**Product:** a floor-standing, air-cooled recirculating chiller. It sends cooled liquid to a customer's equipment, takes it back warm and gives the heat to the room.

**Who needs it**
- Laboratories and small production lines running lasers, microscopes and process chambers.
- They have no building chilled water, or can't trust its temperature.

**Volume and cost**
- 1,500 a year.
- Works cost at most $1,900; new tooling at most $60,000 in total.
- We are a sheet-metal and refrigeration shop. No press dies for the cabinet.

**Performance**
- Removes 1.8 kW at a 20 °C setpoint.
- Setpoint 10 to 30 °C, held within 0.5 K, in rooms of 15 to 30 °C.
- Delivers 10 L/min at 3.5 bar.
- The user can limit supply pressure anywhere from 2 to 3.5 bar and read it at the front.
- Water or water with ethylene glycol; at least 1.5 L in reserve, its level visible from the front.
- Runs continuously. Must protect itself if liquid runs low or flow stops.
- The equipment may stand 2.5 m above the chiller. Its hoses must not empty back when the chiller stops.

**Size and handling**
- At most 460 mm wide, 720 mm deep and 750 mm high while running, everything included.
- At most 90 kg filled; one person rolls it.

**Connections**
- Supply and return: 1/2-14 NPT female, at the rear.
- Drain: 1/4-18 NPT female, at the rear.
- Mains: 208 to 230 V, 60 Hz, IEC 60320 C20 inlet, at most 12 A.

**Use and safety**
- Filled from a jug, from above. Spilt liquid must not reach the electrics.
- Drained, and its air side cleaned, without tools.
- A 12 mm finger must not reach live or moving parts.

---

**How fast the water warms**

The tight number is 0.5 K. With 1.8 L of water in reserve, 1.8 kW warms it by 1,800 / (1.8 × 4,186) = 0.24 K every second. A compressor that cycles on a thermostat has to rest for minutes between starts, and two minutes off would mean 29 K. A tank big enough to hide that would break the size and mass limits. So the compressor runs all the time, and a solenoid valve pulses hot gas straight to the evaporator when less cooling is wanted. A platinum probe in the supply drives it.

The evaporator is a bought brazed plate unit, 76 × 220 mm. A coil in the reservoir would need a larger reservoir.

**Pressure at a small flow**

3.5 bar is 36 m of head. A single-stage centrifugal pump needs a tip speed near √(2 × 9.81 × 36) = 27 m/s, which is an impeller of about 150 mm at 3,450 rpm, mostly churning to deliver 10 L/min. A rotary vane pump does it directly. I buy one rated 12.5 L/min at 4.1 bar, with a strainer at its inlet.

A vane pump keeps pushing against a shut valve, so it needs a relief valve, and that can also be the user's pressure limit. A spring-loaded poppet sits between supply and return. Pressure acts on the ring between its 14 mm land and 10 mm seat: 75 mm², or 31 N at 4.1 bar. The spring (1.3 mm wire, 8 coils, about 4.7 N/mm) is compressed 6.5 mm there. The slotted stem at the rear can back out 5 mm or go in 2 mm, so the valve opens at 0.9 to 5.3 bar.

Galleries, relief valve, probe and two check valves share one acetal block, 32 × 113 × 162 mm. It is drilled from stock with straight passages, each closed by a fitting, so it needs no mould. Acetal also sweats less than brass would. It must not feel the customer's spanner, though. The stainless ports are welded to a 2 mm stainless bracket, which passes the torque to four studs in the rear frame. Their tails only plug into the block, on O-rings.

**What goes high and what goes low**

The reservoir has to flood the circuit by gravity, so it goes high. The 21 kg compressor goes low. That gives two storeys, with a shelf at 401 mm. Below are condenser, fan, compressor and evaporator; above are pump, switchgear, reservoir and controls. With everything on one floor, the switchgear would stand where leaks collect.

Return and reservoir hoses meet in a copper header at 162 mm, the low point of the loop. Liquid rises from there through the evaporator to the pump. The drain valve sits on the header's end, level with its floor. A 0.8 mm bleed at the top of the supply gallery lets air back to the reservoir on filling.

The condenser could face the rear, but hoses and cord are there, and the user must clean it without tools. It could lie under the roof, but the fill hatch is there. It goes at the front, low down, behind a grille that pulls off four ball studs.

Condenser heat is 1.8 kW plus up to 1.2 kW from the compressor. At the fan's 1,100 m³/h the air warms by about 8 K. The coil has a 298 × 276 mm window, ten 3/8 in hairpins and 166 fins. The fan behind it blows over the compressor and out through side louvres and rear mesh.

**Pipes on a compressor that rocks**

The compressor stands on rubber, so both its pipes leave through a loop. I estimate 12 to 38 MPa in the copper for each millimetre of movement, still to be tested. The hot gas line crosses above the compressor for 328 mm and ends at a 240 g valve. A hanger from the shelf holds it 60 mm from that end. I estimate its first mode at 74 Hz against the compressor's 58, also to be tested.

I design the high side for 20.7 bar. The widest tube there is the hairpin, expanded to 9.7 mm with a 0.685 mm wall: 2.07 × 9.7 / 1.37 = 14.7 MPa. Annealed copper is allowed about 33 MPa at 120 °C, so wall thickness is no issue. Sockets in the valve row stand 24 mm apart, room for a wet rag when brazing.

**Keeping liquid and mains apart**

A tray round the filler neck drains under the base, and the hatch opens over this tray alone. The switchgear stands on a deck 14 mm above the shelf. If all 1.8 L stayed on the shelf's 0.15 m² it would stand 12 mm deep, and the deck's underside is at 12.5 mm. The deck's end walls grip every cable that enters, so it is wired open and the hood goes on afterwards.

**Making 1,500 without press dies**

The cabinet is punched or laser-cut sheet, bent on a brake: 3 mm for the base, 2 mm for the shelf, 1.5 mm for the frames, 1.2 mm for the covers. Each bend has an inside radius of one thickness. Sheet of 1.2 or 1.5 mm won't hold an M4 thread, so clinch nuts are pressed in. Shelf, deck, hood and pipe supports are galvanised and stay unpainted, which saves cost.

The reservoir is the front corner of the machine, in translucent polyethylene, so the user sees the level directly. Blow moulding suits larger numbers, but its mould would take too much of the $60,000, so it is rotationally moulded, with body corners of 6 and 8 mm and its openings cut afterwards. The control bezel, with its gauge well and screw bosses, is injection moulded in flame-retardant ABS with 3 mm walls and 1° of draft; cap and tray are small polypropylene mouldings.

The refrigerant lines are copper, bent at 2 diameters on a CNC bender. The relief valve's stem, bonnet and poppet and the header's fittings are turned brass; the drain adaptor is chucked twice, as its thread lies 6 mm off its socket's axis. Compressor, pump, fan, evaporator, refrigerant valves, switches, castors and switchgear are bought.

**Order of assembly**

1. Castors and front frame go on the base, then the condenser with its fan, the compressor and the evaporator.
2. The lines are brazed under nitrogen, clipped, tested, evacuated and charged; cold parts are then wrapped in foam.
3. The shelf goes in with pump and switchgear mounted, then the reservoir from the front and the rear frame with ports and manifold.
4. Cables are laid and the fan cord's seal is closed, then hood, controls and hoses are fitted.
5. After the test run come sides, top and grilles.

**Check against the brief**

- **Cooling 1.8 kW, setpoint range, 0.5 K:** to be tested, in rooms of 15 and of 30 °C.
- **10 L/min at 3.5 bar:** to be tested. The pump is rated 12.5 L/min at 4.1 bar; the bleed takes about 0.5 L/min, the poppet leaks a little, and the supply check valve needs 0.3 bar.
- **Limit 2 to 3.5 bar, read at the front:** opening pressure met, 0.9 to 5.3 bar. The top end exceeds the pump's rated 4.1 bar, so its maker must allow that or the stem's inner stop must move out a little over 2 mm, as the pressure rises above the opening point while the valve spills. I estimate 1.6 bar at the lowest setting with the whole flow spilling, to be tested. The gauge is in the front panel; it is tapped before the supply check valve, so it reads about 0.3 bar above the port.
- **Reserve and level:** volume met, 1.8 L against 1.5 L, seen in the front window. But the float switch, 76 mm above the floor, stops the chiller with about 0.8 L left. Whether the 1.5 L must be usable is still to be asked; if so, the switch must sit lower.
- **Coolants:** the wetted metals and plastics are chosen for water and glycol; to be confirmed in a long run.
- **Continuous running and self-protection:** a float switch stops pump and compressor. A low-pressure switch stops the compressor at 2.0 to 2.2 bar, when the evaporator gets too cold. R134a boils at about 1 °C at 2 bar, so plain water doesn't freeze; at 1.5 bar it would boil at about −4 °C, and the evaporator could freeze first. To be tested, also whether a 10 °C setpoint trips the switch.
- **Hoses 2.5 m up:** to be tested. The return check valve opens at 0.3 bar. With half glycol, at 1.07 kg/L, 2.5 m presses 0.26 bar, which leaves under 0.4 m for the equipment's own height. Taller equipment needs a stiffer valve there.
- **Size:** met, 413 mm wide, 664 mm high, and 642 mm deep from drain valve to bezel, of 460, 750 and 720 mm allowed. The hatch reaches about 768 mm when it is opened for filling.
- **Mass and rolling:** to be tested. Compressor, pump, fan and evaporator make 34.5 kg. At 90 kg on three wheels each castor carries 30 kg of its rated 40.
- **Connections:** threads and inlet met: 1/2-14 and 1/4-18 NPT female, C20. Current is 6.4 + 2.9 + 0.6 + 0.2 = 10.1 A at 230 V; the same power at 208 V takes 11.2 A of the 12 A allowed. That margin rests on nominal currents, so it isn't shown until the makers' full-load figures at 208 V are summed.
- **Filling and cleaning:** met, by top hatch and pull-off grille.
- **Draining:** partly met. The quarter-turn valve needs no tool. On the header's centreline its 8 mm bore would leave a puddle 6 mm deep, so the drain adaptor's bore sits 10 − 4 = 6 mm lower, on the header's floor. About 12 mm stays in the reservoir below its outlet. A tail under the reservoir would keep it from sliding in over the shelf, so 1.2 cm on 110 cm² of floor, or 0.13 L, stays there, and the manual asks for a rinse when the coolant is changed. The buyer hasn't agreed to that yet; failing that, the reservoir must get an outlet at its floor.
- **Spills:** to be tested. The deck clears a full spill by only 0.5 mm, but the shelf's edges turn down, and surface tension holds back about 5 mm there before the liquid runs off. The fan cord's hole lies straight above the gland on top of the fan's terminals, so a split rubber grommet closes it round the cord. The loom's open grommet, 90 mm nearer the front, can still drip onto the shroud beside those terminals; it must be closed too.
- **12 mm finger:** met. Openings are 7.8 mm at the rear, 10 mm at the sides and 10.6 mm at the front. The window round the drain valve is larger, but no mains wire or fan blade lies within a finger's reach of it. Inside, the live metal is under the screwed hood or in insulated receptacles, but through a longer hatch a wet hand could still pull at mains leads. So the hatch opening is only 70 × 96 mm and lies over the filler tray, whose 92 × 104 mm rim can't be lifted out through it. The rim stands 20 mm below the top cover, which stops a hand. The nearest mains lead, the pump's cord, is √(63² + 75²) = 98 mm from the rim, and a test finger is 80 mm long.
- **Cost and tooling:** not costed. Bought units, bare galvanised sheet, the drilled manifold and the rotational mould serve them. Both totals must be worked out from quotes before release.

Some trade-offs remain. The hood lifts only with the bleed hose held up. The fan comes out only after its cord is disconnected, taken out of its seal and drawn through the shelf. Top, sides and rear grille each have an earth lead or earthing washers to refit. The front grille sits in rubber and isn't earthed, so no mains wire may run in front of the coil.

design.py (build123d, millimetres) builds the pieces and their assembly, and ends with product, the parts list, where each made piece names the folder of its shop programs. Its other words: bodies: what moves as one, the first standing still; joins: how the copies of a body hold; joints: a tree, each at 0 in the pose drawn; after: joints that move first; holds_by: the pair that keeps a setting, or hand, or load; lifts_off: kept on by its weight, or free to be pulled out; stops: copies that meet at the end of a range; springs: their two ends; cables: drawn only; order: each copy with the way it comes from, and how far; show: about six seconds of the product at work; comes_out: pulls right out; yearly: how many are made in a year; spec: the ratings, loads, sizes and flows of such a product; harnesses: wires and cables with their ends, holds and runs, cut to length; fills: oil, gas, sand, potting or vacuum in a vessel, not drawn. Part 1 of 4:

FILE: design.py
"""Air-cooled recirculating chiller, 1.8 kW. The rear faces -y; cabinet pieces share the cabinet's origin, on the floor under the rear."""
from math import cos, radians, sin, tan

from build123d import *


RIGHT, LEFT, FORE, AFT, UP, DOWN = (1, 0, 0), (-1, 0, 0), (0, 1, 0), (0, -1, 0), (0, 0, 1), (0, 0, -1)
BOTH, CUT, FOOTED = (1, -1), Mode.SUBTRACT, (Align.CENTER, Align.CENTER, Align.MIN)
POINT = 0.3  # length of a drill's point, of its diameter

# Cabinet
HALF, DEPTH, HEIGHT, FRONT = 206.5, 563, 664, 604  # half width, depth of the steel case, height, face of the front covers
SKIN, FRAME, PLATE, PAN = 1.2, 1.5, 2, 3  # sheet: covers, frames, shelf, base; each is bent at a radius of its thickness
DECK, LIP_Z, LEDGE_Y, LEDGE_Z = 73, 45.5, 598, 57  # top of the base, edge of its rear lip, its front ledge
UNDER = DECK - PAN
SIDE_LO, SIDE_HI, SIDE_WRAP, SIDE_FLANGE = 53, 646, 191.5, 170
FRAME_HALF, FRAME_FLANGE, FRAME_LEDGE, FRAME_TOP = 190.5, 36, 22, SIDE_HI - SKIN
INNER = FRAME_HALF - FRAME
LOUVRE_W, LOUVRE_L, LOUVRE_RISE, LOUVRE_Z, LOUVRE_PITCH = 40, 10, 40, 95, (47, 12.7)
LOUVRE_ROWS = (24, 36, 36, 36, 36, 36, 36, 24)
TAB_X, TAB_W, TAB_Z, TAB_SCREW_Z, SKIRT_Z, SKIRT_HEM = 108.5, 50, 631, 637, 647, 196
HINGE_X, HINGE_Z, HINGE_GAP, HATCH_Y, HATCH_L, HATCH_OPEN = 102, HEIGHT - 1.8, 2.4, 444, 94, 106  # the hatch opens over the filler tray alone
MESH, MESH_PITCH, MESH_Z = 7.8, 10.36, 78.3  # square holes of the rear grille; middle of the lowest row
MESH_LOW, MESH_HIGH, MESH_BLANK = (31, 33), (21, 17), (8, range(6, 14))  # columns and rows; those left blank round the drain
GRILLE_LO, GRILLE_SHOULDER, GRILLE_HI, GRILLE_NECK = 58.3, 431, 612, 124
DRAIN_WINDOW, DRAIN_WINDOW_AT = (54, 68, 19), (106.4, 176.6)
FASCIA_LO, FASCIA_HI, KNEE, SLOPE = 398, 657, 562, 12  # reservoir, trim and bezel lean back above the knee
BROW = FRONT - (FASCIA_HI - KNEE) * tan(radians(SLOPE))
TRIM_X, SEAM = (8, 103.5), 1.5
INTAKE_HI, INTAKE_BACK, INTAKE_HEM = FASCIA_LO - 2, DEPTH + 3.5, 170
SLATS, SLAT_HALF, SLAT_Z, SLAT_PITCH, SLAT_L, SLAT_RISE, SLIT = 13, 158, 76, 22, 15, 45, 1.5
SHELF_Z, SHELF_FLANGE, SHELF_NOTCH, SHELF_ARM = 401, 25, 155, 160
STRIP_X, STRIP_L, STRIP = 30, 100, (5, 9.5, 1.5)  # edge strip: width, height, wall
CASTOR_X, CASTOR_Y, CASTOR_HOLES, CASTOR_TRAIL, CASTOR_WHEEL = 133, (60, 490), 48, 23, 50
CASTOR_TURN, COLLAR = (210, 90, 90, 90), 2.6
CLINCH_HOLE, WASHER, CLIP, RING = 5.4, 0.5, 1.2, 0.8  # hole of an M4 clinch nut; thickness of a toothed washer, a clip, a ring terminal or earth tab

# Controls
BEZEL_X, BEZEL_HALF, BEZEL_BULGE, WALL, DRAFT = -100, 106.5, 6.5, 3, 1
TONGUE_X, TONGUE_W, TONGUE_Z = -25, 30, FASCIA_HI - 1.8  # holds the top cover's front edge down
DISPLAY_AT, DISPLAY, KEY_D = (10, 61), (48, 19), 11.5  # on the keypad's plane
ROUND_KEYS, ARROW_KEYS = [(-4, 24), (32, 24), (52, 24)], [((49, 68), 90), ((49, 54), -90)]
BOARD, BOARD_AT, BOARD_T, STANDOFF, SWITCH_H = (131, 80), (5.5, 44), 1.6, 8, 5
BOARD_HOLES = [(66, 9), (66, 79), (-55, 79), (-55, 9), (14, 9)]
MAT, MAT_LEGS = 1.5, [(-12, 24), (14, 24), (42, 17), (58, 38), (42, 38), (49, 76.5)]
GAUGE_X, GAUGE_Z, GAUGE_D, GAUGE_FLOOR = -155, 437, 50, DEPTH + 16
BREAKER_X, BREAKER_Z, BREAKER_HOLES, BREAKER_THROW = 150, 607.5, 44, 50
INLET_X, INLET_Z, INLET_HOLES, INLET_MOUTH = 161, 482, 42, (29.5, 22)  # IEC 60320 C20
KNOCKOUT_X, KNOCKOUT_Z, KNOCKOUT, KNOCKOUT_HOLES = 162, (561.5, 520), (19.4, 11.4, 0.6), 25  # D-sub, nine pins
BAND, BAND_W, BAND_HALF = 0.8, 15, (16.4, 13)  # plug clamp

# Switchgear and wiring
SWITCHGEAR_X, HOOD_Y, HOOD_HALF, HOOD_H, HOOD_LIP = 84, (160, 378), 44, 100, 12
GEAR_Z, HOOD_Z = SHELF_Z + 14, SHELF_Z + 12  # the switchgear stands on a deck, clear of anything spilt on the shelf
GEAR_Y, GEAR_RIM = (HOOD_Y[0] + 2, HOOD_Y[1] - 2), 18  # the deck's end walls, and their flanges under the hood
BUSH_HOLE, BUSH_Z, CORD, THIN_CORD = 14, (464, 490), 8, 6  # cord grips in those walls; the compressor's cord, and those of pump and fan
CORD_END = 14  # a cord's jacket reaches so far through its wall
LOOM_GROMMET, SHELF_GROMMET, LOOM_D = (40, 32), (20, 15), 8  # hole and bore; bore of the loom's clips
TIE_HOLE, TIE_H, GLAND_L = 4.8, 6, 10  # push-in tie mount; cord glands of the motors
SPADE, EARTH_TAB = (6.3, 0.8, 8), (12, 12)  # push-on tab to IEC 61210; offset and height of a cover's earth tab
PSU_PINS, PSU_PITCH, PSU_BLOCK = ("L", "N", "FG", "-V", "+V"), 7.62, (0, -32, 15)  # the supply's screw terminals, and their middle

# Refrigeration
FINS, FIN_T, FIN_PITCH, FIN_DEPTH, TUBE_PITCH, LEVELS = 83, 0.15, 1.8, 56, 28, 10  # two packs of fins, end to end
COIL_Z, COIL_HALF, COIL_DEPTH, COIL_FLANGE, COIL_END = 222, 149, 64, 172, 160
COIL_Y = DEPTH - FRAME - COIL_DEPTH / 2
COIL_BACK, COIL_HEIGHT = COIL_Y - COIL_DEPTH / 2, LEVELS * TUBE_PITCH
LEVEL_Z = [COIL_Z + (LEVELS - 1) * TUBE_PITCH / 2 - k * TUBE_PITCH for k in range(LEVELS)]
ROW_Y = (COIL_Y - TUBE_PITCH / 2, COIL_Y + TUBE_PITCH / 2)
HAIRPIN, LINE, SUCTION, HEADER = (9.52, 0.7), (7.94, 0.7), (12.7, 0.8), (22.22, 1.1)  # copper tube: 3/8, 5/16, 1/2 and 7/8 in, wall
HAIRPIN_LEG, RETURN_LEG, SOCKET, NIPPLE, BRAZE_GAP = 313, 14, 8, 40, 0.1
EXPANDED = 9.7  # holes in fins and end plates: the hairpins are laced loose, then expanded to this
SHROUD_Y, FAN_D, FAN_SIDE, FAN_L, FAN_HOLES, FAN_FLANGE, BLADES = 452, 250, 280, 80, 240, 3, 7
COMPRESSOR_X, COMPRESSOR_Y, COMPRESSOR_FEET, MOUNT_H, MOUNT_STUD = -5, 252, (200, 124), 20, 18
STUB_X, DISCHARGE_AT, SUCTION_AT, SERVICE_AT, FLARE = 122, (287, 200), (235, 260), (-134, COMPRESSOR_Y, 250), (11.11, 1.27)
LINE_X, LOOP_X, RISER_Y, HOT_TEE_Y, HOT_TEE_Z, BYPASS_TOP = 186, COIL_HALF + SKIN + CLIP + LINE[0] / 2, 466, 410, 170, 320
BYPASS_Y, HANGER_AT, HANGER_SPAN = 365, 60, (-20, 10)  # where the hot gas line turns across the compressor; its hanger, from the valve's end
WATER_Y, GAS_Y, LOW_Z, HIGH_Z = 86, 128, 162, 348  # the evaporator's four ports
POST_X = PLATE - INNER  # outer face of the evaporator's post
EVAPORATOR_X, EVAPORATOR_Y, EVAPORATOR_Z, EVAPORATOR_MOUTH = POST_X + FRAME, (WATER_Y + GAS_Y) / 2, (LOW_Z + HIGH_Z) / 2, -110
JOINT = NIPPLE - 2 * SOCKET  # bare tube between two sockets: room for a wet rag, a cutter or a clip
TEE_L, EXPANSION_L, SOLENOID_L, DRIER_L = 30, 56, 70, 85
TEE_X = EVAPORATOR_MOUTH + JOINT + TEE_L / 2
EXPANSION_X = TEE_X + JOINT + (TEE_L + EXPANSION_L) / 2
SOLENOID_X = EXPANSION_X + JOINT + (EXPANSION_L + SOLENOID_L) / 2
DRIER_X, DRIER_Y, DRIER_Z, DRIER_D, DRIER_PORT = 170, 312, LEVEL_Z[-1], 44, 36
VALVE_STAND_X, CLIP_REACH = (EXPANSION_X + (EXPANSION_L + JOINT) / 2, 132), 12
BYPASS_Z, BULB_X, BULB_D, BULB_L, BULB_WRAP = LOW_Z + JOINT + (TEE_L + SOLENOID_L) / 2, -75, 10, 40, 66

# Coolant
NPT_1_2, NPT_1_4, G_1_2, G_1_4, G_1_8 = (21.34, 1.814), (13.72, 1.411), (20.955, 1.814), (13.157, 1.337), (9.728, 0.907)
M20, M12 = (20, 1.5), (12, 1.5)
NPT_TIP, NPT_TAPER = 13.25, 1 / 16  # crests of a 1/4-18 NPT male at its small end
PORT_X, RETURN_Z, SUPPLY_Z, RELIEF_Z, PORT_STUD = -171, 605, 528, 479, 19.5
PORT_D, PORT_L, PORT_FLANGE, PORT_BORE = 26, 19, 2.5, 13  # a stock half coupling, butt welded to the flange of its tail
PORT_SOCKET, PORT_PLAY, PORT_TAIL, PORT_SEAL = 20, 0.2, 22.5, -17  # the tail plugs into the manifold with an O-ring round it
GAUGE_STUD, GAUGE_SOCKET, GAUGE_WASHER = 18, 10.5, 1.5  # the stud's end seals on a washer; a nut of its own holds the gauge
GAUGE_MOUTH = GAUGE_STUD + GAUGE_WASHER - GAUGE_SOCKET
CHECK_D, CHECK_L = 15, 17.5  # check valves behind the ports keep raised hoses from draining back
BLOCK_X, BLOCK_Y, BLOCK_Z = (PORT_X - 16, PORT_X + 16), (12, 125), (458, 620)
SUPPLY_Y_GALLERY, RETURN_Y_GALLERY, FEED_Z, BLEED_Z, ORIFICE = 83, 110, 503, 555, 0.8
STEM_BORE, POPPET_BORE, SEAT_D, SEAT_Y = 16, 14, 10, 92
STEM_OUT, STEM_IN, STEM_TIP, POPPET_LIFT = 5, 2, 30, 5  # from the setting of 4.1 bar the stem travels out to 0.9 and in to 5.3
SPRING_Y, SPRING_L, SPRING_FREE, SPRING_D, SPRING_WIRE, SPRING_COILS = 41, 23.5, 30, 10, 1.3, 8
STEM_SLOT, BONNET_HEAD, BONNET_FLATS, BONNET_RELIEF = (1.5, 3), (26, 6), 22, (17.6, 2.5)
BONNET_L, STEM_RELIEF, POPPET_LAND, POPPET_VENT = 12, (10, 2.5), 12, 3
STEM_Y, STEP_Y = BLOCK_Y[0] + BONNET_L + STEM_OUT, SPRING_Y + STEM_IN - 0.3  # the stem's shoulder; the step that stops it
PUMP_X, PUMP_Y, PUMP_Z, PUMP_HALF, CRADLE_Y, CRADLE_HOLES = -37, 278, 496, 32, 445, (156, 100)
DRAIN_X, DRAIN_BORE, BALL_Y, VALVE_ENDS, VALVE_THREAD, HEADER_R = 113, 8, -8, (-19, 23), 11, 35
DRAIN_Y, DRAIN_Z, ADAPTOR = 2, LOW_Z - 6, (10, 13, 17, 29)  # the adaptor's tip, so low that its bore lies on the header's floor; its thread, shoulder, socket floor and end
BRANCH_X, BRANCH_D, BRANCH_BORE, BRANCH_L, BRANCH_FOOT, STAND_X, FOAM = (-45, 21), 14, 12, 78, 7, 65, 5
TANK_X, TANK_HALF, TANK_BACK, TANK_TOP, NECK_Y, NECK_D, NECK_TOP = 144, 32, 425, 610, 458, 40, 630
NECK_BORE, CAP_D, STRAP_Y, WAIST, BREATHER_Z, BREATHER = 32, 48, 510, 3, 646, 2
TANK_HOLES = {"outlet": (422, 15), "level": (480, 25), "bleed": (590, 7)}  # height and size of the holes in its back
TRAY, TRAY_Y, TRAY_Z, TRAY_H, TRAY_WALL, TRAY_HOLE = (92, 104), 444, TANK_TOP + 4, 29, 2, NECK_D + 6
SPOUT_AT, SPOUT_L, OVERFLOW_AT = (170, 405), 16, (150, 405)
HOSE, THIN_HOSE, HOSE_R, THIN_R, ELBOW_K, ELBOW_ROOT = (24, 4), (10, 2), 70, 26, 18, 13  # 5/8 in and 1/4 in hose: outside, wall; their bends


def at(point, axis=UP, x_dir=None):
    """The place whose z axis is axis."""
    return Location(Plane(point, x_dir=x_dir or (FORE if axis[0] else RIGHT), z_dir=axis))


def block(x, y, z, mode=Mode.ADD):
    """A box between two values on each axis."""
    with Locations((sum(x) / 2, sum(y) / 2, sum(z) / 2)):
        Box(abs(x[1] - x[0]), abs(y[1] - y[0]), abs(z[1] - z[0]), mode=mode)


def rod(point, axis, d, length, mode=Mode.ADD):
    with Locations(at(point, axis)):
        Cylinder(d / 2, length, align=FOOTED, mode=mode)


def holes(places, d):
    """Holes through the sheets that lie under fasteners."""
    with Locations(*[place * Pos(0, 0, -2) for place in places]):
        Cylinder(d / 2, 9, mode=CUT)


def behind(places, depth):
    """The far face of what fasteners pass through, with z away from their heads."""
    return [place * at((0, 0, -depth), DOWN) for place in places]


def abreast(place, pitch):
    """Two places side by side along x."""
    return [place * Pos(-s * pitch / 2, 0) for s in BOTH]


def bent(axis, points, t, span, radius=None):
    """Sheet folded along a middle line, over a span along the axis."""
    plane = {RIGHT: Plane.YZ, FORE: Plane.XZ, UP: Plane.XY}[axis]
    with BuildPart() as sheet:
        with BuildSketch(Plane(Vector(axis) * min(span), plane.x_dir, plane.z_dir)):
            with BuildLine():
                FilletPolyline(*points, radius=radius or 1.5 * t)
            trace(line_width=t)
        extrude(amount=max(span) - min(span), dir=axis)
    return sheet.part


def mirrored(points):
    return [(-a, b) for a, b in points[::-1]] + points


def turned(*profile):
    """A round piece from its outline of (diameter, z)."""
    with BuildPart() as piece:
        with BuildSketch(Plane.XZ):
            with BuildLine():
                Polyline(*[(d / 2, z) for d, z in profile], close=True)
            make_face()
        revolve(axis=Axis.Z)
    return piece.part


def piped(points, size, radius):
    d, wall = size
    with BuildPart() as pipe:
        with BuildLine():
            path = FilletPolyline(*points, radius=radius)
        with BuildSketch(Plane(points[0], z_dir=Vector(points[1]) - Vector(points[0]))):
            Circle(d / 2)
            Circle(d / 2 - wall, mode=CUT)
        sweep(path=path)
    return pipe.part


def hexagon(flats, z, height):
    with Locations((0, 0, z)):
        add(Solid.extrude(Face(Wire.make_polygon([Vector(flats / 3 ** 0.5, 0).rotate(Axis.Z, 60 * k) for k in range(6)])), (0, 0, height)))


def barbs(d, root, count=3, pitch=6):
    """Outline of a hose tail, from its root to its tip."""
    return [(d, root)] + [p for k in range(1, count + 1) for p in ((d, root + k * pitch - 0.6), (d + 0.8, root + k * pitch))] + [(d - 0.8, root + (count + 1) * pitch)]


# Where the fasteners sit: under the head, with z toward it
OTHER_SIDE, OTHER_END = Pos(0, DEPTH) * Rot(0, 0, 180), Pos(0, 2 * COIL_Y) * Rot(0, 0, 180)
KEYPAD = at((BEZEL_X, FRONT, KNEE), (0, cos(radians(SLOPE)), sin(radians(SLOPE))), LEFT)
CASTORS = [Pos(s * CASTOR_X, y, UNDER) for y in CASTOR_Y for s in BOTH]
CASTOR_BOLTS = [c * at((a * CASTOR_HOLES / 2, b * CASTOR_HOLES / 2, -2), DOWN) for c in CASTORS for a in BOTH for b in BOTH]
MOUNTS = [Pos(COMPRESSOR_X + a * COMPRESSOR_FEET[0] / 2, COMPRESSOR_Y + b * COMPRESSOR_FEET[1] / 2, DECK) for a in BOTH for b in BOTH]
CRADLE_BOLTS = [Pos(PUMP_X + a * CRADLE_HOLES[0] / 2, CRADLE_Y + b * CRADLE_HOLES[1] / 2, SHELF_Z + 3) for a in BOTH for b in BOTH]
GRILLE_SCREWS = [at((s * x, 0, z), AFT) for x, z in ((TAB_X, 606.5), (127, 424.5), (176.3, 337.5), (176.3, 110)) for s in BOTH]
TOP_SCREWS = [at((s * TAB_X, 0, TAB_SCREW_Z), AFT) for s in BOTH]
SIDE_TOP_SCREWS = [at((s * 178, y, SIDE_HI)) for y in (14, DEPTH - 14) for s in BOTH]
SIDE_FOOT_SCREWS = [at((s * 198, y, SIDE_LO), DOWN) for s in BOTH for y in (100, DEPTH - 100)]
COIL_SCREWS = [at((s * 163, DEPTH, COIL_Z + k * 4 * TUBE_PITCH), FORE) for s in BOTH for k in BOTH]
SHROUD_SCREWS = [at((s * 163, COIL_BACK - SKIN, COIL_Z + k * 4 * TUBE_PITCH), AFT) for s in BOTH for k in BOTH]
TRIM_SCREWS = [at((x, DEPTH - FRAME, z), AFT) for x in (28, 84) for z in (420, 631)]
BEZEL_SCREWS = [at((x, DEPTH - FRAME, z), AFT) for x, z in ((GAUGE_X - 20, GAUGE_Z), (GAUGE_X + 20, GAUGE_Z), (-10, 635), (-180, 635))]
FAN_SCREWS = [at((a * FAN_HOLES / 2, SHROUD_Y - FAN_FLANGE, COIL_Z + b * FAN_HOLES / 2), AFT) for a in BOTH for b in BOTH]
CONTACTOR, RELAY, PSU = [Pos(x, y, GEAR_Z) for x, y in ((101, 224), (60, 258), (98, 334))]
HOOD_SCREWS = [Pos(SWITCHGEAR_X, y + s * 10, HOOD_Z + HOOD_H) for y, s in zip(GEAR_Y, BOTH)]
CONTACTOR_SCREWS = [unit * Pos(0, s * reach, 2) for unit, reach in ((CONTACTOR, 36), (RELAY, 30)) for s in BOTH]
SUPPLY_SCREWS = [PSU * at((0, s * 27.5, -FRAME), DOWN) for s in BOTH]
BREAKER_SCREWS = [at((BREAKER_X, 0, BREAKER_Z + BREAKER_HOLES / 2), AFT), at((BREAKER_X, SKIN, BREAKER_Z - BREAKER_HOLES / 2), AFT)]
INLET_SCREWS = [at((INLET_X + s * INLET_HOLES / 2, SKIN - BAND, INLET_Z), AFT) for s in BOTH]
BALL_STUDS = [at((s * 180, DEPTH, z), FORE) for s in BOTH for z in (140, 355)]
STAND_Y = WATER_Y + HEADER[0] / 2 + FOAM + BAND - 0.3
CLIP_SCREW, DRIER_SCREW = at((STAND_X, STAND_Y - BAND, LOW_Z - 28), AFT), at((DRIER_X - 32, DRIER_Y + 14, DRIER_Z - DRIER_D / 2), UP, AFT)
BYPASS_WAY = Vector(LOOP_X - TEE_X, BYPASS_Y - GAS_Y).normalized()
HANGER = at(Vector(TEE_X, GAS_Y, BYPASS_TOP) + BYPASS_WAY * HANGER_AT, UP, tuple(BYPASS_WAY))
HANGER_SCREW, HANGER_HOLES = at((0, -CLIP_REACH, LINE[0] / 2), DOWN, LEFT), [Pos(24, sum(HANGER_SPAN) / 2 + s * 8, SHELF_Z - BYPASS_TOP) for s in BOTH]  # in the hanger's own frame
PIPE_SCREWS = [*[at((x, GAS_Y + CLIP_REACH, LOW_Z - LINE[0] / 2), UP, LEFT) for x in VALVE_STAND_X], at((LOOP_X - LINE[0] / 2, RISER_Y + CLIP_REACH, HOT_TEE_Z + 30), RIGHT, UP),
               HANGER * HANGER_SCREW]
PORT_STUDS = [at((PORT_X, SKIN, z + s * PORT_STUD), FORE) for z in (RETURN_Z, SUPPLY_Z) for s in BOTH]
MANIFOLD_BOLTS = [at((BLOCK_X[1] + PLATE, 50, z), RIGHT) for z in (508, 584)]
LOOM_SCREWS = [at((x, DEPTH - FRAME - CLIP, z), AFT, way) for x, z, way in ((45, 565, RIGHT), (96, 455, UP))]
EVAPORATOR_NUTS = [at((POST_X, EVAPORATOR_Y, EVAPORATOR_Z + s * 60), LEFT) for s in BOTH]
LIP_RIVETS = [at((s * 177, SKIN, 52), AFT) for s in BOTH]
FOOT_RIVETS = [at((x, DEPTH - 13, UNDER), DOWN) for x in (-130, 0, 130)]
POST_RIVETS = [at((POST_X + 16, EVAPORATOR_Y + s * 22, UNDER), DOWN) for s in BOTH]
VALVE_RIVETS = [at((x - 24, GAS_Y + y, UNDER), DOWN) for x in VALVE_STAND_X for y in (-7, 17)]
STAND_RIVETS = [at((STAND_X + s * 8, STAND_Y - 14, UNDER), DOWN) for s in BOTH]
SHELF_RIVETS = [at((s * FRAME_HALF, y, SHELF_Z - 16), (s, 0, 0)) for y in (DEPTH - 20, 22) for s in BOTH]
POST_TOP_RIVET = at((-INNER, EVAPORATOR_Y, SHELF_Z - 16), LEFT)
DECK_RIVETS = [at((SWITCHGEAR_X + s * (HOOD_HALF + 22), y, SHELF_Z + FRAME)) for s in BOTH for y in (HOOD_Y[0] + 30, HOOD_Y[1] - 30)]
HANGER_RIVETS = [HANGER * hole for hole in HANGER_HOLES]
FAN = at((0, SHROUD_Y, COIL_Z), AFT)

# Where the wiring is held and ends
LOOM_HOLE, SHELF_HOLES = at((-50, DEPTH, 591), FORE), [Pos(80, 510, SHELF_Z), Pos(70, 420, SHELF_Z)]  # the loom and the fan's cord pass the shelf
BUSHES = [*[at((x, GEAR_Y[0] - FRAME / 2, BUSH_Z[1]), AFT) for x in (60, 101)],  # mains, compressor; pump, fan, loom
          *[at((x, GEAR_Y[1] + FRAME / 2, BUSH_Z[row]), FORE) for x, row in ((57, 1), (57, 0), (92, 0))]]
TIE_MOUNTS = {  # sheet and place; the wires lie along its x
    **{name: ("Shelf-1", at((x, y, SHELF_Z - PLATE), DOWN, way)) for name, x, y, way in (
        ("trunk 1", 92, 448, FORE), ("trunk 2", 100, 315, FORE), ("trunk 3", 112, 190, FORE), ("high 1", 176, 335, FORE), ("low 1", -15, 280, LEFT), ("low 2", -155, 265, LEFT),
        ("cord 1", -95, 242, LEFT), ("cord 2", 0, 242, LEFT))},
    **{name: ("Shelf-1", at((x, y, SHELF_Z), UP, FORE)) for name, x, y in (("branch", 92, 465), ("earth", 62, 470), ("probe 1", -145, 200), ("probe 2", -145, 335), ("probe 3", -145, 470))},
    **{name: ("Front frame-1", at((x, DEPTH - FRAME, z), AFT, way)) for name, x, z, way in (("probe 4", -120, 490, UP), ("probe 5", -110, 595, RIGHT))}}
COMPRESSOR_GLAND, PUMP_GLAND = at((COMPRESSOR_X - 135, COMPRESSOR_Y - 32, 165), AFT), at((PUMP_X + 25, CRADLE_Y - 25, PUMP_Z + 85), RIGHT)
FAN_GLAND = at((SHELF_HOLES[1].position.X, 128, SHROUD_Y - SHELF_HOLES[1].position.Y), FORE)  # in the fan's own frame, under its hole in the shelf
INLET_TABS = [abreast(at((0, -4, -26), DOWN), 13), [at((0, 4, -26), DOWN)]]  # rows of tabs, in their unit's own frame: L and N, earth
BREAKER_TABS = [abreast(at((0, y, -47), DOWN), 19) for y in (-18, 18)]  # line, load
CONTACTOR_TABS = [*[abreast(Pos(0, y, 45), 24) for y in (19, 26, -19, -26)], abreast(at((0, 30, 35), FORE), 18)]  # line twice, load twice, coil
RELAY_TABS = [*[abreast(Pos(0, y, 40), 18) for y in (-20, -13, 13, 20)], abreast(at((0, 25, 28), FORE), 18)]
SOLENOID_TABS, SWITCH_TABS = abreast(Pos(0, 0, 40), 12), [tab * Rot(0, 0, -90) for tab in abreast(Pos(0, 0, 42), 12)]
CLINCHED = {"Base-1": behind(SIDE_FOOT_SCREWS, SKIN + PAN) + behind([DRIER_SCREW], DRIER_SCREW.position.Z - UNDER),  # the nuts that are pressed into each sheet
            "Rear frame-1": behind(GRILLE_SCREWS + TOP_SCREWS + SIDE_TOP_SCREWS[:2], SKIN + FRAME),
            "Front frame-1": behind(SIDE_TOP_SCREWS[2:], SKIN + FRAME) + behind(BALL_STUDS, FRAME) + behind(LOOM_SCREWS, CLIP + FRAME),
            "Trim-1": behind(TRIM_SCREWS, FRAME + SKIN),
            "End plate-1": behind(COIL_SCREWS[:2], FRAME + SKIN) + behind(SHROUD_SCREWS[:2], 2 * SKIN),
            "End plate-2": behind(COIL_SCREWS[2:], FRAME + SKIN) + behind(SHROUD_SCREWS[2:], 2 * SKIN),
            "Switchgear deck-1": behind(CONTACTOR_SCREWS, 2 + FRAME) + behind(HOOD_SCREWS, SKIN + FRAME),
            "Shroud-1": behind(FAN_SCREWS, FAN_FLANGE + SKIN) + behind(PIPE_SCREWS[2:3], CLIP + SKIN),
            **{f"Valve stand-{k}": behind([screw], CLIP + FRAME) for k, screw in enumerate(PIPE_SCREWS[:2], 1)},
            "Header stand-1": behind([CLIP_SCREW], BAND + FRAME),
            "Pipe hanger-1": behind(PIPE_SCREWS[3:], CLIP + FRAME)}
EARTHED = {  # sheet, stud, thickness, the angle of each ring: two at most, and the inlet's alone
    **{name: ("Rear frame-1", at((FRAME_HALF, 22, z), LEFT), FRAME, turns) for name, z, turns in (("inlet", 450, [0]), ("rear high", 560, [15, -45]), ("rear low", 355, [0]))},
    "base": ("Base-1", Pos(150, 160, UNDER), PAN, [-90]),
    **{name: ("Switchgear deck-1", Pos(x, y, GEAR_Z - FRAME), FRAME, turns) for name, x, y, turns in (("feed", 58, 188, [110, 60]), ("supply", 56, 316, [-90]), ("motors", 58, 352, [-115, -65]))},
    "deck wall": ("Switchgear deck-1", at((SWITCHGEAR_X, GEAR_Y[1] - FRAME / 2, 444), FORE), FRAME, [80]),
    **{name: ("Front frame-1", at((56, DEPTH, z), AFT), FRAME, [turn]) for name, z, turn in (("front low", 460, -90), ("front high", 615, 0))},
    "front left": ("Front frame-1", at((-FRAME_HALF, DEPTH - 22, 590), RIGHT), FRAME, [180]),
    "top": ("Top cover-1", at((60, DEPTH, 654), AFT), SKIN, [180]),
    "right": ("Side panel-1", at((185, 100, SIDE_HI), DOWN), SKIN, [-90]), "left": ("Side panel-2", OTHER_SIDE * at((185, 100, SIDE_HI), DOWN), SKIN, [-90])}
COVERS = ("top", "right", "left")  # these studs carry a tab, so that the cover can be unplugged
SEATS = {name: [place * Rot(0, 0, turn) * Pos(0, 0, t + WASHER + k * RING) for k, turn in enumerate(turns)] for name, (_, place, t, turns) in EARTHED.items()}
NUTS = [(sheet, place) for sheet, places in CLINCHED.items() for place in places]

# Pipe and hose runs, corner by corner
# The compressor moves on its mounts, so both its pipes leave through a vibration loop
DISCHARGE_RUN = [(STUB_X - SOCKET, *DISCHARGE_AT), (LOOP_X, *DISCHARGE_AT), (LOOP_X, DISCHARGE_AT[0], 360), (LOOP_X, 337, 360), (LOOP_X, 337, HOT_TEE_Z), (LOOP_X, HOT_TEE_Y - TEE_L / 2 + SOCKET, HOT_TEE_Z)]
SUCTION_RUN = [(EVAPORATOR_MOUTH - SOCKET, GAS_Y, HIGH_Z), (165, GAS_Y, HIGH_Z), (165, 162, 125), (165, SUCTION_AT[0], 125), (165, *SUCTION_AT), (STUB_X - SOCKET, *SUCTION_AT)]
CONDENSER_RUN = [(LOOP_X, HOT_TEE_Y + TEE_L / 2 - SOCKET, HOT_TEE_Z), (LOOP_X, RISER_Y, HOT_TEE_Z), (LOOP_X, RISER_Y, 270), (LINE_X, RISER_Y, LEVEL_Z[0]), (LINE_X, ROW_Y[0], LEVEL_Z[0]), (COIL_END - SOCKET, ROW_Y[0], LEVEL_Z[0])]
LIQUID_RUN = [(COIL_END - SOCKET, ROW_Y[0], DRIER_Z), (LINE_X, ROW_Y[0], DRIER_Z), (DRIER_X, 420, DRIER_Z), (DRIER_X, DRIER_Y + DRIER_L / 2 - SOCKET, DRIER_Z)]
VALVE_RUN = [(DRIER_X, DRIER_Y - DRIER_L / 2 + SOCKET, DRIER_Z), (DRIER_X, GAS_Y, DRIER_Z), (DRIER_X, GAS_Y, LOW_Z), (SOLENOID_X + SOLENOID_L / 2 - SOCKET, GAS_Y, LOW_Z)]
BYPASS_RUN = [(LOOP_X, HOT_TEE_Y, HOT_TEE_Z + TEE_L / 2 - SOCKET), (LOOP_X, HOT_TEE_Y, BYPASS_TOP), (LOOP_X, BYPASS_Y, BYPASS_TOP), (TEE_X, GAS_Y, BYPASS_TOP), (TEE_X, GAS_Y, BYPASS_Z + SOLENOID_L / 2 - SOCKET)]
HEADER_RUN = [(EVAPORATOR_MOUTH - 12, WATER_Y, LOW_Z), (DRAIN_X, WATER_Y, LOW_Z), (DRAIN_X, DRAIN_Y + ADAPTOR[2], LOW_Z)]
TAIL_Z, SPILL_Z = LOW_Z + BRANCH_FOOT + BRANCH_L - 23, BLOCK_Z[0] - ELBOW_K
FEED_X, PUMP_IN, PUMP_OUT = BLOCK_X[1] + ELBOW_K, PUMP_X + PUMP_HALF + ELBOW_K, PUMP_X - PUMP_HALF - ELBOW_K
RETURN_HOSE = [(PORT_X + ELBOW_ROOT, RETURN_Y_GALLERY, SPILL_Z), (-100, RETURN_Y_GALLERY, SPILL_Z), (-20, 72, 420), (BRANCH_X[1], WATER_Y, 340), (BRANCH_X[1], WATER_Y, TAIL_Z)]
INLET_HOSE = [(EVAPORATOR_MOUTH + 1, WATER_Y, HIGH_Z), (-45, WATER_Y, HIGH_Z), (PUMP_IN, 120, 398), (PUMP_IN, 132, PUMP_Z), (PUMP_IN, PUMP_Y - ELBOW_ROOT, PUMP_Z)]
FEED_HOSE = [(PUMP_OUT, PUMP_Y - ELBOW_ROOT, PUMP_Z), (PUMP_OUT, 218, PUMP_Z), (FEED_X, 143, FEED_Z), (FEED_X, SUPPLY_Y_GALLERY + ELBOW_ROOT, FEED_Z)]
OUTLET, LEVEL, BLEED = [at((TANK_X, TANK_BACK, z), AFT) for z, _ in TANK_HOLES.values()]
TANK_HOSE = [(TANK_X, TANK_BACK - 4, OUTLET.position.Z), (TANK_X, 90, OUTLET.position.Z), (62, 42, 412), (-28, 48, 326), (BRANCH_X[0], WATER_Y, 276), (BRANCH_X[0], WATER_Y, TAIL_Z)]
GAUGE_HOSE = [(PORT_X, SUPPLY_Y_GALLERY, BLOCK_Z[0] - 7), (PORT_X, SUPPLY_Y_GALLERY, 407), (PORT_X, 440, 407), (GAUGE_X, 505, GAUGE_Z), (GAUGE_X, GAUGE_FLOOR - GAUGE_MOUTH - 17, GAUGE_Z)]
BLEED_HOSE = [(BLOCK_X[1] + 7, SUPPLY_Y_GALLERY, BLEED_Z), (-95, SUPPLY_Y_GALLERY, BLEED_Z), (60, 150, 575), (TANK_X, 330, BLEED.position.Z), (TANK_X, TANK_BACK - 4, BLEED.position.Z)]
OVERFLOW_HOSE = [(*SPOUT_AT, TRAY_Z - 1), (*SPOUT_AT, 150), (*OVERFLOW_AT, 110), (*OVERFLOW_AT, SIDE_LO)]
ELBOWS = [at((PORT_X, RETURN_Y_GALLERY, BLOCK_Z[0]), DOWN, RIGHT), at((BLOCK_X[1], SUPPLY_Y_GALLERY, FEED_Z), RIGHT, FORE),
          at((PUMP_X - PUMP_HALF, PUMP_Y, PUMP_Z), LEFT, AFT), at((PUMP_X + PUMP_HALF, PUMP_Y, PUMP_Z), RIGHT, AFT)]
NIPPLES = [*[at((x - SOCKET, GAS_Y, LOW_Z), RIGHT) for x in (EVAPORATOR_MOUTH, TEE_X + TEE_L / 2, EXPANSION_X + EXPANSION_L / 2)], at((TEE_X, GAS_Y, LOW_Z + TEE_L / 2 - SOCKET))]
LOUVRES = [(DEPTH / 2 + (column - 3.5) * LOUVRE_PITCH[0], LOUVRE_Z + row * LOUVRE_PITCH[1]) for column, rows in enumerate(LOUVRE_ROWS) for row in range(rows)]
MESH_CELLS = [(c, r) for r in range(MESH_LOW[1] + MESH_HIGH[1]) for half in [(MESH_LOW if r < MESH_LOW[1] else MESH_HIGH)[0] // 2]
              for c in range(-half, half + 1) if not (r in MESH_BLANK[1] and c >= MESH_BLANK[0])]


def insert_holes(sheet):
    """Holes for a sheet's clinch nuts, earth studs and tie mounts."""
    for place in CLINCHED.get(sheet, []):
        holes([place], CLINCH_HOLE)
    for name, place, t, _ in EARTHED.values():
        if name == sheet:
            holes([place * Pos(0, 0, t)], 4)
    for name, place in TIE_MOUNTS.values():
        if name == sheet:
            holes([place], TIE_HOLE)


def tabs(*rows):
    """A unit's push-on tabs."""
    with Locations(*[tab for row in rows for tab in row]):
        Box(*SPADE, align=FOOTED)


def cord_gland(place, cord):
    with Locations(place):
        Cylinder(cord, GLAND_L, align=FOOTED)


def hose_ends(run):
    return [at(end, tuple((Vector(near) - Vector(end)).normalized())) * Pos(0, 0, 6) for end, near in (run[:2], run[:-3:-1])]


# ---------------------------------------------------------------- cabinet

def make_base():
    mid, lip, wall = DECK - PAN / 2, SKIN + FRAME + PAN / 2, INNER - 1.5 * PAN
    flat, foot = wall - 1.5 * PAN, SIDE_LO + SKIN + PAN / 2
    with BuildPart() as base:
        add(bent(RIGHT, [(lip, LIP_Z), (lip, mid), (LEDGE_Y - PAN / 2, mid), (LEDGE_Y - PAN / 2, LEDGE_Z)], PAN, (-flat, flat)))
        add(bent(FORE, mirrored([(wall, mid), (wall, foot), (HALF - 1.5, foot)]), PAN, (45, DEPTH - 45)))  # the sides are screwed under these rails
        block((PAN - INNER, INNER - PAN), (lip - PAN / 2, lip + PAN / 2), (LIP_Z, DECK - 3 * PAN))
        holes(LIP_RIVETS + FOOT_RIVETS + POST_RIVETS + VALVE_RIVETS + STAND_RIVETS, 4.1)
        holes(MOUNTS, 6.6)
        holes([Pos(*OVERFLOW_AT, DECK)], THIN_HOSE[0] + 1)
        insert_holes("Base-1")
        with Locations(*behind(CASTOR_BOLTS, 2)):  # extruded and tapped collars
            Cylinder((6 + PAN) / 2, PAN + COLLAR, align=FOOTED)
            Cylinder(3, PAN + COLLAR, align=FOOTED, mode=CUT)
    return base.part


def make_rear_frame():
    face, side, top, flat = SKIN + FRAME / 2, FRAME_HALF - FRAME / 2, FRAME_TOP - FRAME / 2, FRAME_HALF - 3 * FRAME
    with BuildPart() as frame:  # upper panel and posts in one sheet
        add(bent(UP, mirrored([(side, face), (side, SKIN + FRAME_FLANGE)]), FRAME, (LIP_Z, FRAME_TOP - 3 * FRAME)))
        for s in BOTH:
            add(bent(RIGHT, [(face, TAB_Z), (face, top), (SKIN + FRAME_LEDGE, top)], FRAME, (s * 144, s * flat)))
        block((-138, 138), (SKIN, SKIN + FRAME), (TAB_Z, SIDE_HI))
        block((-166, 166), (0, 5), (DECK, 416), CUT)
        block((-114, 114), (0, 5), (400, 596), CUT)
        insert_holes("Rear frame-1")
        holes(LIP_RIVETS + SHELF_RIVETS[2:], 4.1)
        holes(BREAKER_SCREWS + INLET_SCREWS, 3.4)
        holes([at((PORT_X, 0, z), AFT) for z in (RETURN_Z, SUPPLY_Z)], PORT_D + 0.5)
        holes(behind(PORT_STUDS, 0), 4)
        holes([at((PORT_X, 0, RELIEF_Z), AFT)], 19)
        holes([at((BREAKER_X, 0, BREAKER_Z), AFT)], 17.5)
        with BuildSketch(Plane.XZ):
            with Locations((INLET_X, INLET_Z)):
                RectangleRounded(*INLET_MOUTH, 3.5)
        extrude(amount=-5, mode=CUT)
        for y, mode in ((SKIN + FRAME, Mode.ADD), (SKIN, CUT)):  # knockouts, pushed part way through
            with BuildSketch(Plane.XZ.offset(-y)):
                with Locations(*[(KNOCKOUT_X, z) for z in KNOCKOUT_Z]):
                    RectangleRounded(*KNOCKOUT[:2], 3)
            extrude(amount=-KNOCKOUT[2], mode=mode)
        holes([at((KNOCKOUT_X + s * KNOCKOUT_HOLES / 2, 0, z), AFT) for s in BOTH for z in KNOCKOUT_Z], 3.1)  # their screw holes are open
    return frame.part


def make_front_frame():
    face, side, flat = DEPTH - FRAME / 2, FRAME_HALF - FRAME / 2, FRAME_HALF - 3 * FRAME
    low, top, back = DECK + FRAME / 2, FRAME_TOP - FRAME / 2, DEPTH - FRAME_LEDGE
    with BuildPart() as frame:
        add(bent(UP, mirrored([(side, face), (side, DEPTH - FRAME_FLANGE)]), FRAME, (DECK + 3 * FRAME, FRAME_TOP - 3 * FRAME)))
        add(bent(RIGHT, [(back, low), (face, low), (face, top), (back, top)], FRAME, (-flat, flat)))
        block((-COIL_HALF, COIL_HALF), (DEPTH - 2, DEPTH), (COIL_Z - 138, COIL_Z + 138), CUT)
        block((TANK_X - TANK_HALF - 1, TANK_X + TANK_HALF + 1), (DEPTH - 2, DEPTH), (SHELF_Z - 1, NECK_TOP + 2), CUT)  # the reservoir passes through
        insert_holes("Front frame-1")
        holes(FOOT_RIVETS + SHELF_RIVETS[:2], 4.1)
        holes(COIL_SCREWS + TRIM_SCREWS + BEZEL_SCREWS, 5)
        holes([at((GAUGE_X, DEPTH, GAUGE_Z), FORE)], 25)
        holes([LOOM_HOLE], LOOM_GROMMET[0])
    return frame.part


def make_shelf():
    mid, side, edge = SHELF_Z - PLATE / 2, INNER - PLATE / 2, SHELF_Z - SHELF_FLANGE
    with BuildPart() as shelf:
        add(bent(FORE, mirrored([(side, mid), (side, edge)]), PLATE, (8, DEPTH - 10)))
        block((-SHELF_ARM, SHELF_ARM), (0, SHELF_NOTCH + 8), (edge, SHELF_Z), CUT)  # the hoses rise through this bay
        block((-SHELF_ARM - 30, SHELF_ARM + 30), (DEPTH - 11, DEPTH), (edge, SHELF_Z), CUT)
        add(bent(RIGHT, [(SHELF_NOTCH, edge), (SHELF_NOTCH, mid), (DEPTH - 5, mid), (DEPTH - 5, edge)], PLATE, (8 - SHELF_ARM, SHELF_ARM - 8)))
        for s in BOTH:
            block((TANK_X + s * (TANK_HALF - WAIST), TANK_X + s * TANK_HALF), (STRAP_Y - 6, STRAP_Y + 6), (edge, SHELF_Z), CUT)
        insert_holes("Shelf-1")
        holes(CRADLE_BOLTS, 6.6)
        holes(SHELF_RIVETS + DECK_RIVETS + HANGER_RIVETS + [POST_TOP_RIVET], 4.1)
        holes([Pos(*SPOUT_AT, SHELF_Z)], THIN_HOSE[0] + 1)
        holes(SHELF_HOLES, SHELF_GROMMET[0])
    return shelf.part

def make_side_panel():
    face, low, top, inside = HALF - SKIN / 2, SIDE_LO + SKIN / 2, SIDE_HI - SKIN / 2, HALF - SKIN
    lean, kink = Vector(-sin(radians(LOUVRE_RISE)), cos(radians(LOUVRE_RISE))), SKIN / 2 * tan(radians(LOUVRE_RISE / 2))
    tip, across = Vector(face, 0) + lean * LOUVRE_L, Vector(lean.Y, -lean.X) * SKIN / 2
    with BuildPart() as slat:  # lanced on three sides and pushed in
        with BuildSketch(Plane.XZ):
            with BuildLine():
                Polyline((HALF, -kink), (HALF, kink), tip + across, tip - across, (inside, -kink), close=True)
            make_face()
        extrude(amount=LOUVRE_W / 2, both=True)
    with BuildPart() as panel:
        add(bent(UP, [(SIDE_WRAP, SKIN / 2), (face, SKIN / 2), (face, DEPTH - SKIN / 2), (SIDE_WRAP, DEPTH - SKIN / 2)], SKIN, (SIDE_LO + 3, SIDE_HI - 3)))
        add(bent(FORE, [(SIDE_WRAP, low), (face, low), (face, top), (SIDE_FLANGE, top)], SKIN, (3, DEPTH - 3)))
        holes(SIDE_TOP_SCREWS[::2] + SIDE_FOOT_SCREWS[:2], 5)
        insert_holes("Side panel-1")
        with Locations(*[(face, y, z + (LOUVRE_L - kink) / 2) for y, z in LOUVRES]):
            Box(2 * SKIN, LOUVRE_W, LOUVRE_L + kink, mode=CUT)
        with Locations(*[(0, y, z) for y, z in LOUVRES]):
            add(slat.part)
    return panel.part


def make_top_cover():
    top, side, hem, flat = HEIGHT - SKIN / 2, HALF - SKIN / 2, SIDE_HI + SKIN / 2, HEIGHT - 2 * SKIN
    with BuildPart() as cover:
        add(bent(FORE, mirrored([(side, top), (side, hem), (SKIRT_HEM, hem)]), SKIN, (3 * SKIN, DEPTH - 3 * SKIN)))
        add(bent(RIGHT, [(SKIN / 2, SKIRT_Z), (SKIN / 2, top), (DEPTH - SKIN / 2, top), (DEPTH - SKIN / 2, SKIRT_Z)], SKIN, (3 * SKIN - HALF, HALF - 3 * SKIN)))
        for y in (0, DEPTH - SKIN):  # the skirts close the corners
            block((-HALF, HALF), (y, y + SKIN), (SKIRT_Z, flat))
        for s in BOTH:
            block((s * HALF, s * (HALF - SKIN)), (1.6, DEPTH - 1.6), (SIDE_HI + 2 * SKIN, flat))
        with BuildSketch(Plane.XZ):
            with Locations(*[(s * TAB_X, TAB_Z + 10) for s in BOTH]):
                RectangleRounded(TAB_W, 20, 3)
        extrude(amount=-SKIN)
        block((HINGE_X - HINGE_GAP, HALF), (HATCH_Y - HATCH_L / 2 - 1, HATCH_Y + HATCH_L / 2 + 1), (SIDE_HI, HEIGHT), CUT)
        block((TONGUE_X - TONGUE_W / 2 - 2, TONGUE_X + TONGUE_W / 2 + 2), (DEPTH - 2, DEPTH), (TONGUE_Z - 1.9, TONGUE_Z + 1.9), CUT)
        holes(TOP_SCREWS, 5)
        insert_holes("Top cover-1")
    return cover.part


def make_hatch():
    top, side, hem = HEIGHT - SKIN / 2, HALF - SKIN / 2, SIDE_HI + SKIN / 2
    with BuildPart() as hatch:
        add(bent(FORE, [(HINGE_X + HINGE_GAP, top), (side, top), (side, hem), (SKIRT_HEM, hem)], SKIN, (HATCH_Y - HATCH_L / 2, HATCH_Y + HATCH_L / 2)))
        block((SKIRT_HEM, HALF), (HATCH_Y - 20, HATCH_Y + 20), (SIDE_HI, SIDE_HI + 8), CUT)  # finger notch
    return hatch.part


def make_hinge_leaf(moving):  # the pin lies along y
    way, knuckles = (1, (-27, 9)) if moving else (-1, (-45, -9, 27))
    with BuildPart() as leaf:
        block((2.4 * way, 14 * way), (-45, 45), (-0.6, 0.6))
        for y in knuckles:
            rod((0, y + 0.2, 0), FORE, 4.2, 17.6)
            block((0, 3 * way), (y + 0.2, y + 17.8), (-0.6, 0.6))
        rod((0, -44.8, 0), FORE, 1.9 if moving else 1.8, 89.6, CUT if moving else Mode.ADD)
    return leaf.part


def make_rear_grille():
    with BuildPart() as grille:
        with BuildSketch(Plane.XZ) as face:
            with BuildLine():
                Polyline(*mirrored([(FRAME_HALF, GRILLE_LO), (FRAME_HALF, GRILLE_SHOULDER), (GRILLE_NECK, GRILLE_SHOULDER), (GRILLE_NECK, GRILLE_HI)]), close=True)
            make_face()
            fillet(face.vertices(), 3)
            with Locations(DRAIN_WINDOW_AT):
                RectangleRounded(*DRAIN_WINDOW, mode=CUT)
            with Locations(*[(place.position.X, place.position.Z) for place in GRILLE_SCREWS]):
                Circle(2.5, mode=CUT)
        plain = face.sketch.face()
        mesh = [Wire.make_rect(MESH, MESH, Plane((c * MESH_PITCH, 0, MESH_Z + r * MESH_PITCH), RIGHT, AFT)) for c, r in MESH_CELLS]
        extrude(Face(plain.outer_wire(), plain.inner_wires() + mesh), amount=SKIN, dir=FORE, clean=False)
    return grille.part


def make_front_grille():
    face, side, back = FRONT - SKIN / 2, HALF - SKIN / 2, INTAKE_BACK + SKIN / 2
    low, top, rim = SIDE_LO + SKIN / 2, INTAKE_HI - SKIN / 2, (INTAKE_BACK + 2 * SKIN, FRONT - 2 * SKIN)
    tip = (face - SLAT_L * sin(radians(SLAT_RISE)), SLAT_L * cos(radians(SLAT_RISE)))
    slat = bent(RIGHT, [(face, -3), (face, 0), tip], SKIN, (-SLAT_HALF, SLAT_HALF))
    with BuildPart() as grille:
        add(bent(RIGHT, [(INTAKE_BACK, low), (face, low), (face, top), (INTAKE_BACK, top)], SKIN, (3 * SKIN - HALF, HALF - 3 * SKIN)))
        add(bent(UP, mirrored([(side, face), (side, rim[0])]), SKIN, (SIDE_LO + 3 * SKIN, INTAKE_HI - 3 * SKIN)))
        add(bent(UP, mirrored([(side, face), (side, back), (INTAKE_HEM, back)]), SKIN, (DECK + 8, INTAKE_HI - 3 * SKIN)))
        for z in (SIDE_LO, INTAKE_HI - SKIN):  # the flanges close the corners
            block((-HALF, HALF), (INTAKE_BACK, rim[1]), (z, z + SKIN))
        for s in BOTH:
            block((s * HALF, s * (HALF - SKIN)), rim, (SIDE_LO + 1.6, INTAKE_HI - 1.6))
        holes([stud * Pos(0, 0, 6) for stud in BALL_STUDS], 8)
        with Locations(*[(0, 0, SLAT_Z + k * SLAT_PITCH) for k in range(SLATS)]):
            block((-SLAT_HALF - SLIT, SLAT_HALF + SLIT), (FRONT - 2, FRONT), (-1.5, SLAT_L + SLIT), CUT)
            add(slat)
    return grille.part


def make_trim():
    back, face, low, top = DEPTH + SKIN / 2, FRONT - SKIN / 2, FASCIA_LO + SKIN / 2, FASCIA_HI - SKIN / 2
    brow = face - (top - KNEE) * tan(radians(SLOPE))
    with BuildPart() as trim:
        add(bent(RIGHT, [(back, 623), (back, top), (brow, top), (face, KNEE), (face, low), (back, low), (back, 428)], SKIN, TRIM_X))
        insert_holes("Trim-1")
    return trim.part


def make_breaker_guard():  # its origin is the breaker's middle, on the panel
    with BuildPart() as guard:
        add(bent(FORE, mirrored([(17.2, SKIN / 2), (17.2, 15)]), SKIN, (-12, 15)))
        fillet(guard.edges().filter_by(Axis.X).group_by(Axis.Z)[-1], 4)
        with BuildSketch():
            with Locations((0, 19.5)):
                RectangleRounded(11.6, 15, 2)
        extrude(amount=SKIN)
        holes([Pos(0, 0, 1)], 17.5)
        holes([Pos(0, BREAKER_HOLES / 2, 1)], 3.4)
    return guard.part


def make_plug_clamp():  # its origin is the inlet's middle, on the panel
    x, y = BAND_HALF
    with BuildPart() as clamp:
        add(bent(UP, mirrored([(x, -y), (x, y), (2.2, y), (2.2, y + 11)]), BAND, (2 * BAND + 0.8, BAND_W), [1.2, 5.5, 5.5, 5.5, 5.5, 1.2]))
        for s in BOTH:
            add(bent(FORE, [(s * x, 5), (s * x, BAND / 2), (s * 26, BAND / 2)], BAND, (-5, 5)))
        holes([Pos(s * INLET_HOLES / 2, 0, 1) for s in BOTH], 3.4)
        rod((-5, y + 6.5, 9), RIGHT, 3.4, 10, CUT)
    return clamp.part


def make_deck():  # carries the switchgear; its end walls grip the cords, so that it is wired open
    top, foot, wall, rim = GEAR_Z - FRAME / 2, SHELF_Z + FRAME / 2, HOOD_HALF - 3, HOOD_Z + HOOD_H - SKIN - FRAME / 2
    neck, wide = wall - 3 * FRAME, HOOD_HALF - 2
    with BuildPart() as deck:
        with Locations((SWITCHGEAR_X, 0, 0)):
            add(bent(FORE, mirrored([(wall, top), (wall, foot), (HOOD_HALF + 28, foot)]), FRAME, (GEAR_Y[0] + 3 * FRAME, GEAR_Y[1] - 3 * FRAME)))
            for y, s in zip(GEAR_Y, BOTH):
                add(bent(RIGHT, [(y + s * GEAR_RIM, top), (y, top), (y, rim - GEAR_RIM)], FRAME, (-neck, neck)))
                add(bent(RIGHT, [(y, top + 3 * FRAME), (y, rim), (y + s * GEAR_RIM, rim)], FRAME, (-wide, wide)))
        holes(DECK_RIVETS, 4.1)
        holes(SUPPLY_SCREWS, 3.4)
        holes(BUSHES, BUSH_HOLE)
        insert_holes("Switchgear deck-1")
    return deck.part


def make_hood():  # keeps fingers and drips off the switchgear; no wire passes it
    top, lip, (back, front) = HOOD_H - SKIN / 2, HOOD_H - HOOD_LIP, HOOD_Y
    with BuildPart() as hood:
        with Locations((SWITCHGEAR_X, 0, HOOD_Z)):
            add(bent(FORE, mirrored([(HOOD_HALF, top), (HOOD_HALF, 0)]), SKIN, (back + 2, front - 2)))
            add(bent(RIGHT, [(back, lip), (back, top), (front, top), (front, lip)], SKIN, (2 - HOOD_HALF, HOOD_HALF - 2)))
        holes(HOOD_SCREWS, 5)
    return hood.part


# ---------------------------------------------------------------- controls

def bezel_form(inset):
    """The bezel as a solid lump; an inset of one wall gives its hollow."""
    radius = (BEZEL_HALF ** 2 + BEZEL_BULGE ** 2) / (2 * BEZEL_BULGE)
    with BuildPart() as form:
        with BuildSketch(Plane((BEZEL_X, DEPTH, (FASCIA_LO + FASCIA_HI) / 2), LEFT, FORE)):
            Rectangle(2 * (BEZEL_HALF - inset), FASCIA_HI - FASCIA_LO - 2 * inset)
        extrude(amount=60, taper=DRAFT)
        with Locations((BEZEL_X, FRONT + BEZEL_BULGE - radius, FASCIA_LO - 10)):
            Cylinder(radius - inset, 300, align=FOOTED, mode=Mode.INTERSECT)
        split(bisect_by=Plane(KEYPAD).offset(-inset), keep=Keep.BOTTOM)
        walls = [face for face in form.faces() if abs(face.normal_at().Y) < 0.1]
        fillet([edge for edge in {e for face in walls for e in face.edges()} if edge.center().Y > DEPTH + 1], 4 - inset)
        with Locations(at((GAUGE_X, GAUGE_FLOOR - inset, GAUGE_Z), FORE)):  # the gauge's well
            Cone(GAUGE_D / 2 + 2 + inset, GAUGE_D / 2 + 3 + inset, 40, align=FOOTED, mode=CUT)
    return form.part


def key_outlines(grow):
    with BuildSketch() as keys:
        with Locations(*ROUND_KEYS):
            Circle(KEY_D / 2 + grow)
        for place, turn in ARROW_KEYS:
            with Locations(place):
                RegularPolygon(7.5 + 2 * grow, 3, rotation=turn)
        fillet([v for v in keys.vertices() if v.Y > 40], 1 + grow)
    return keys.sketch
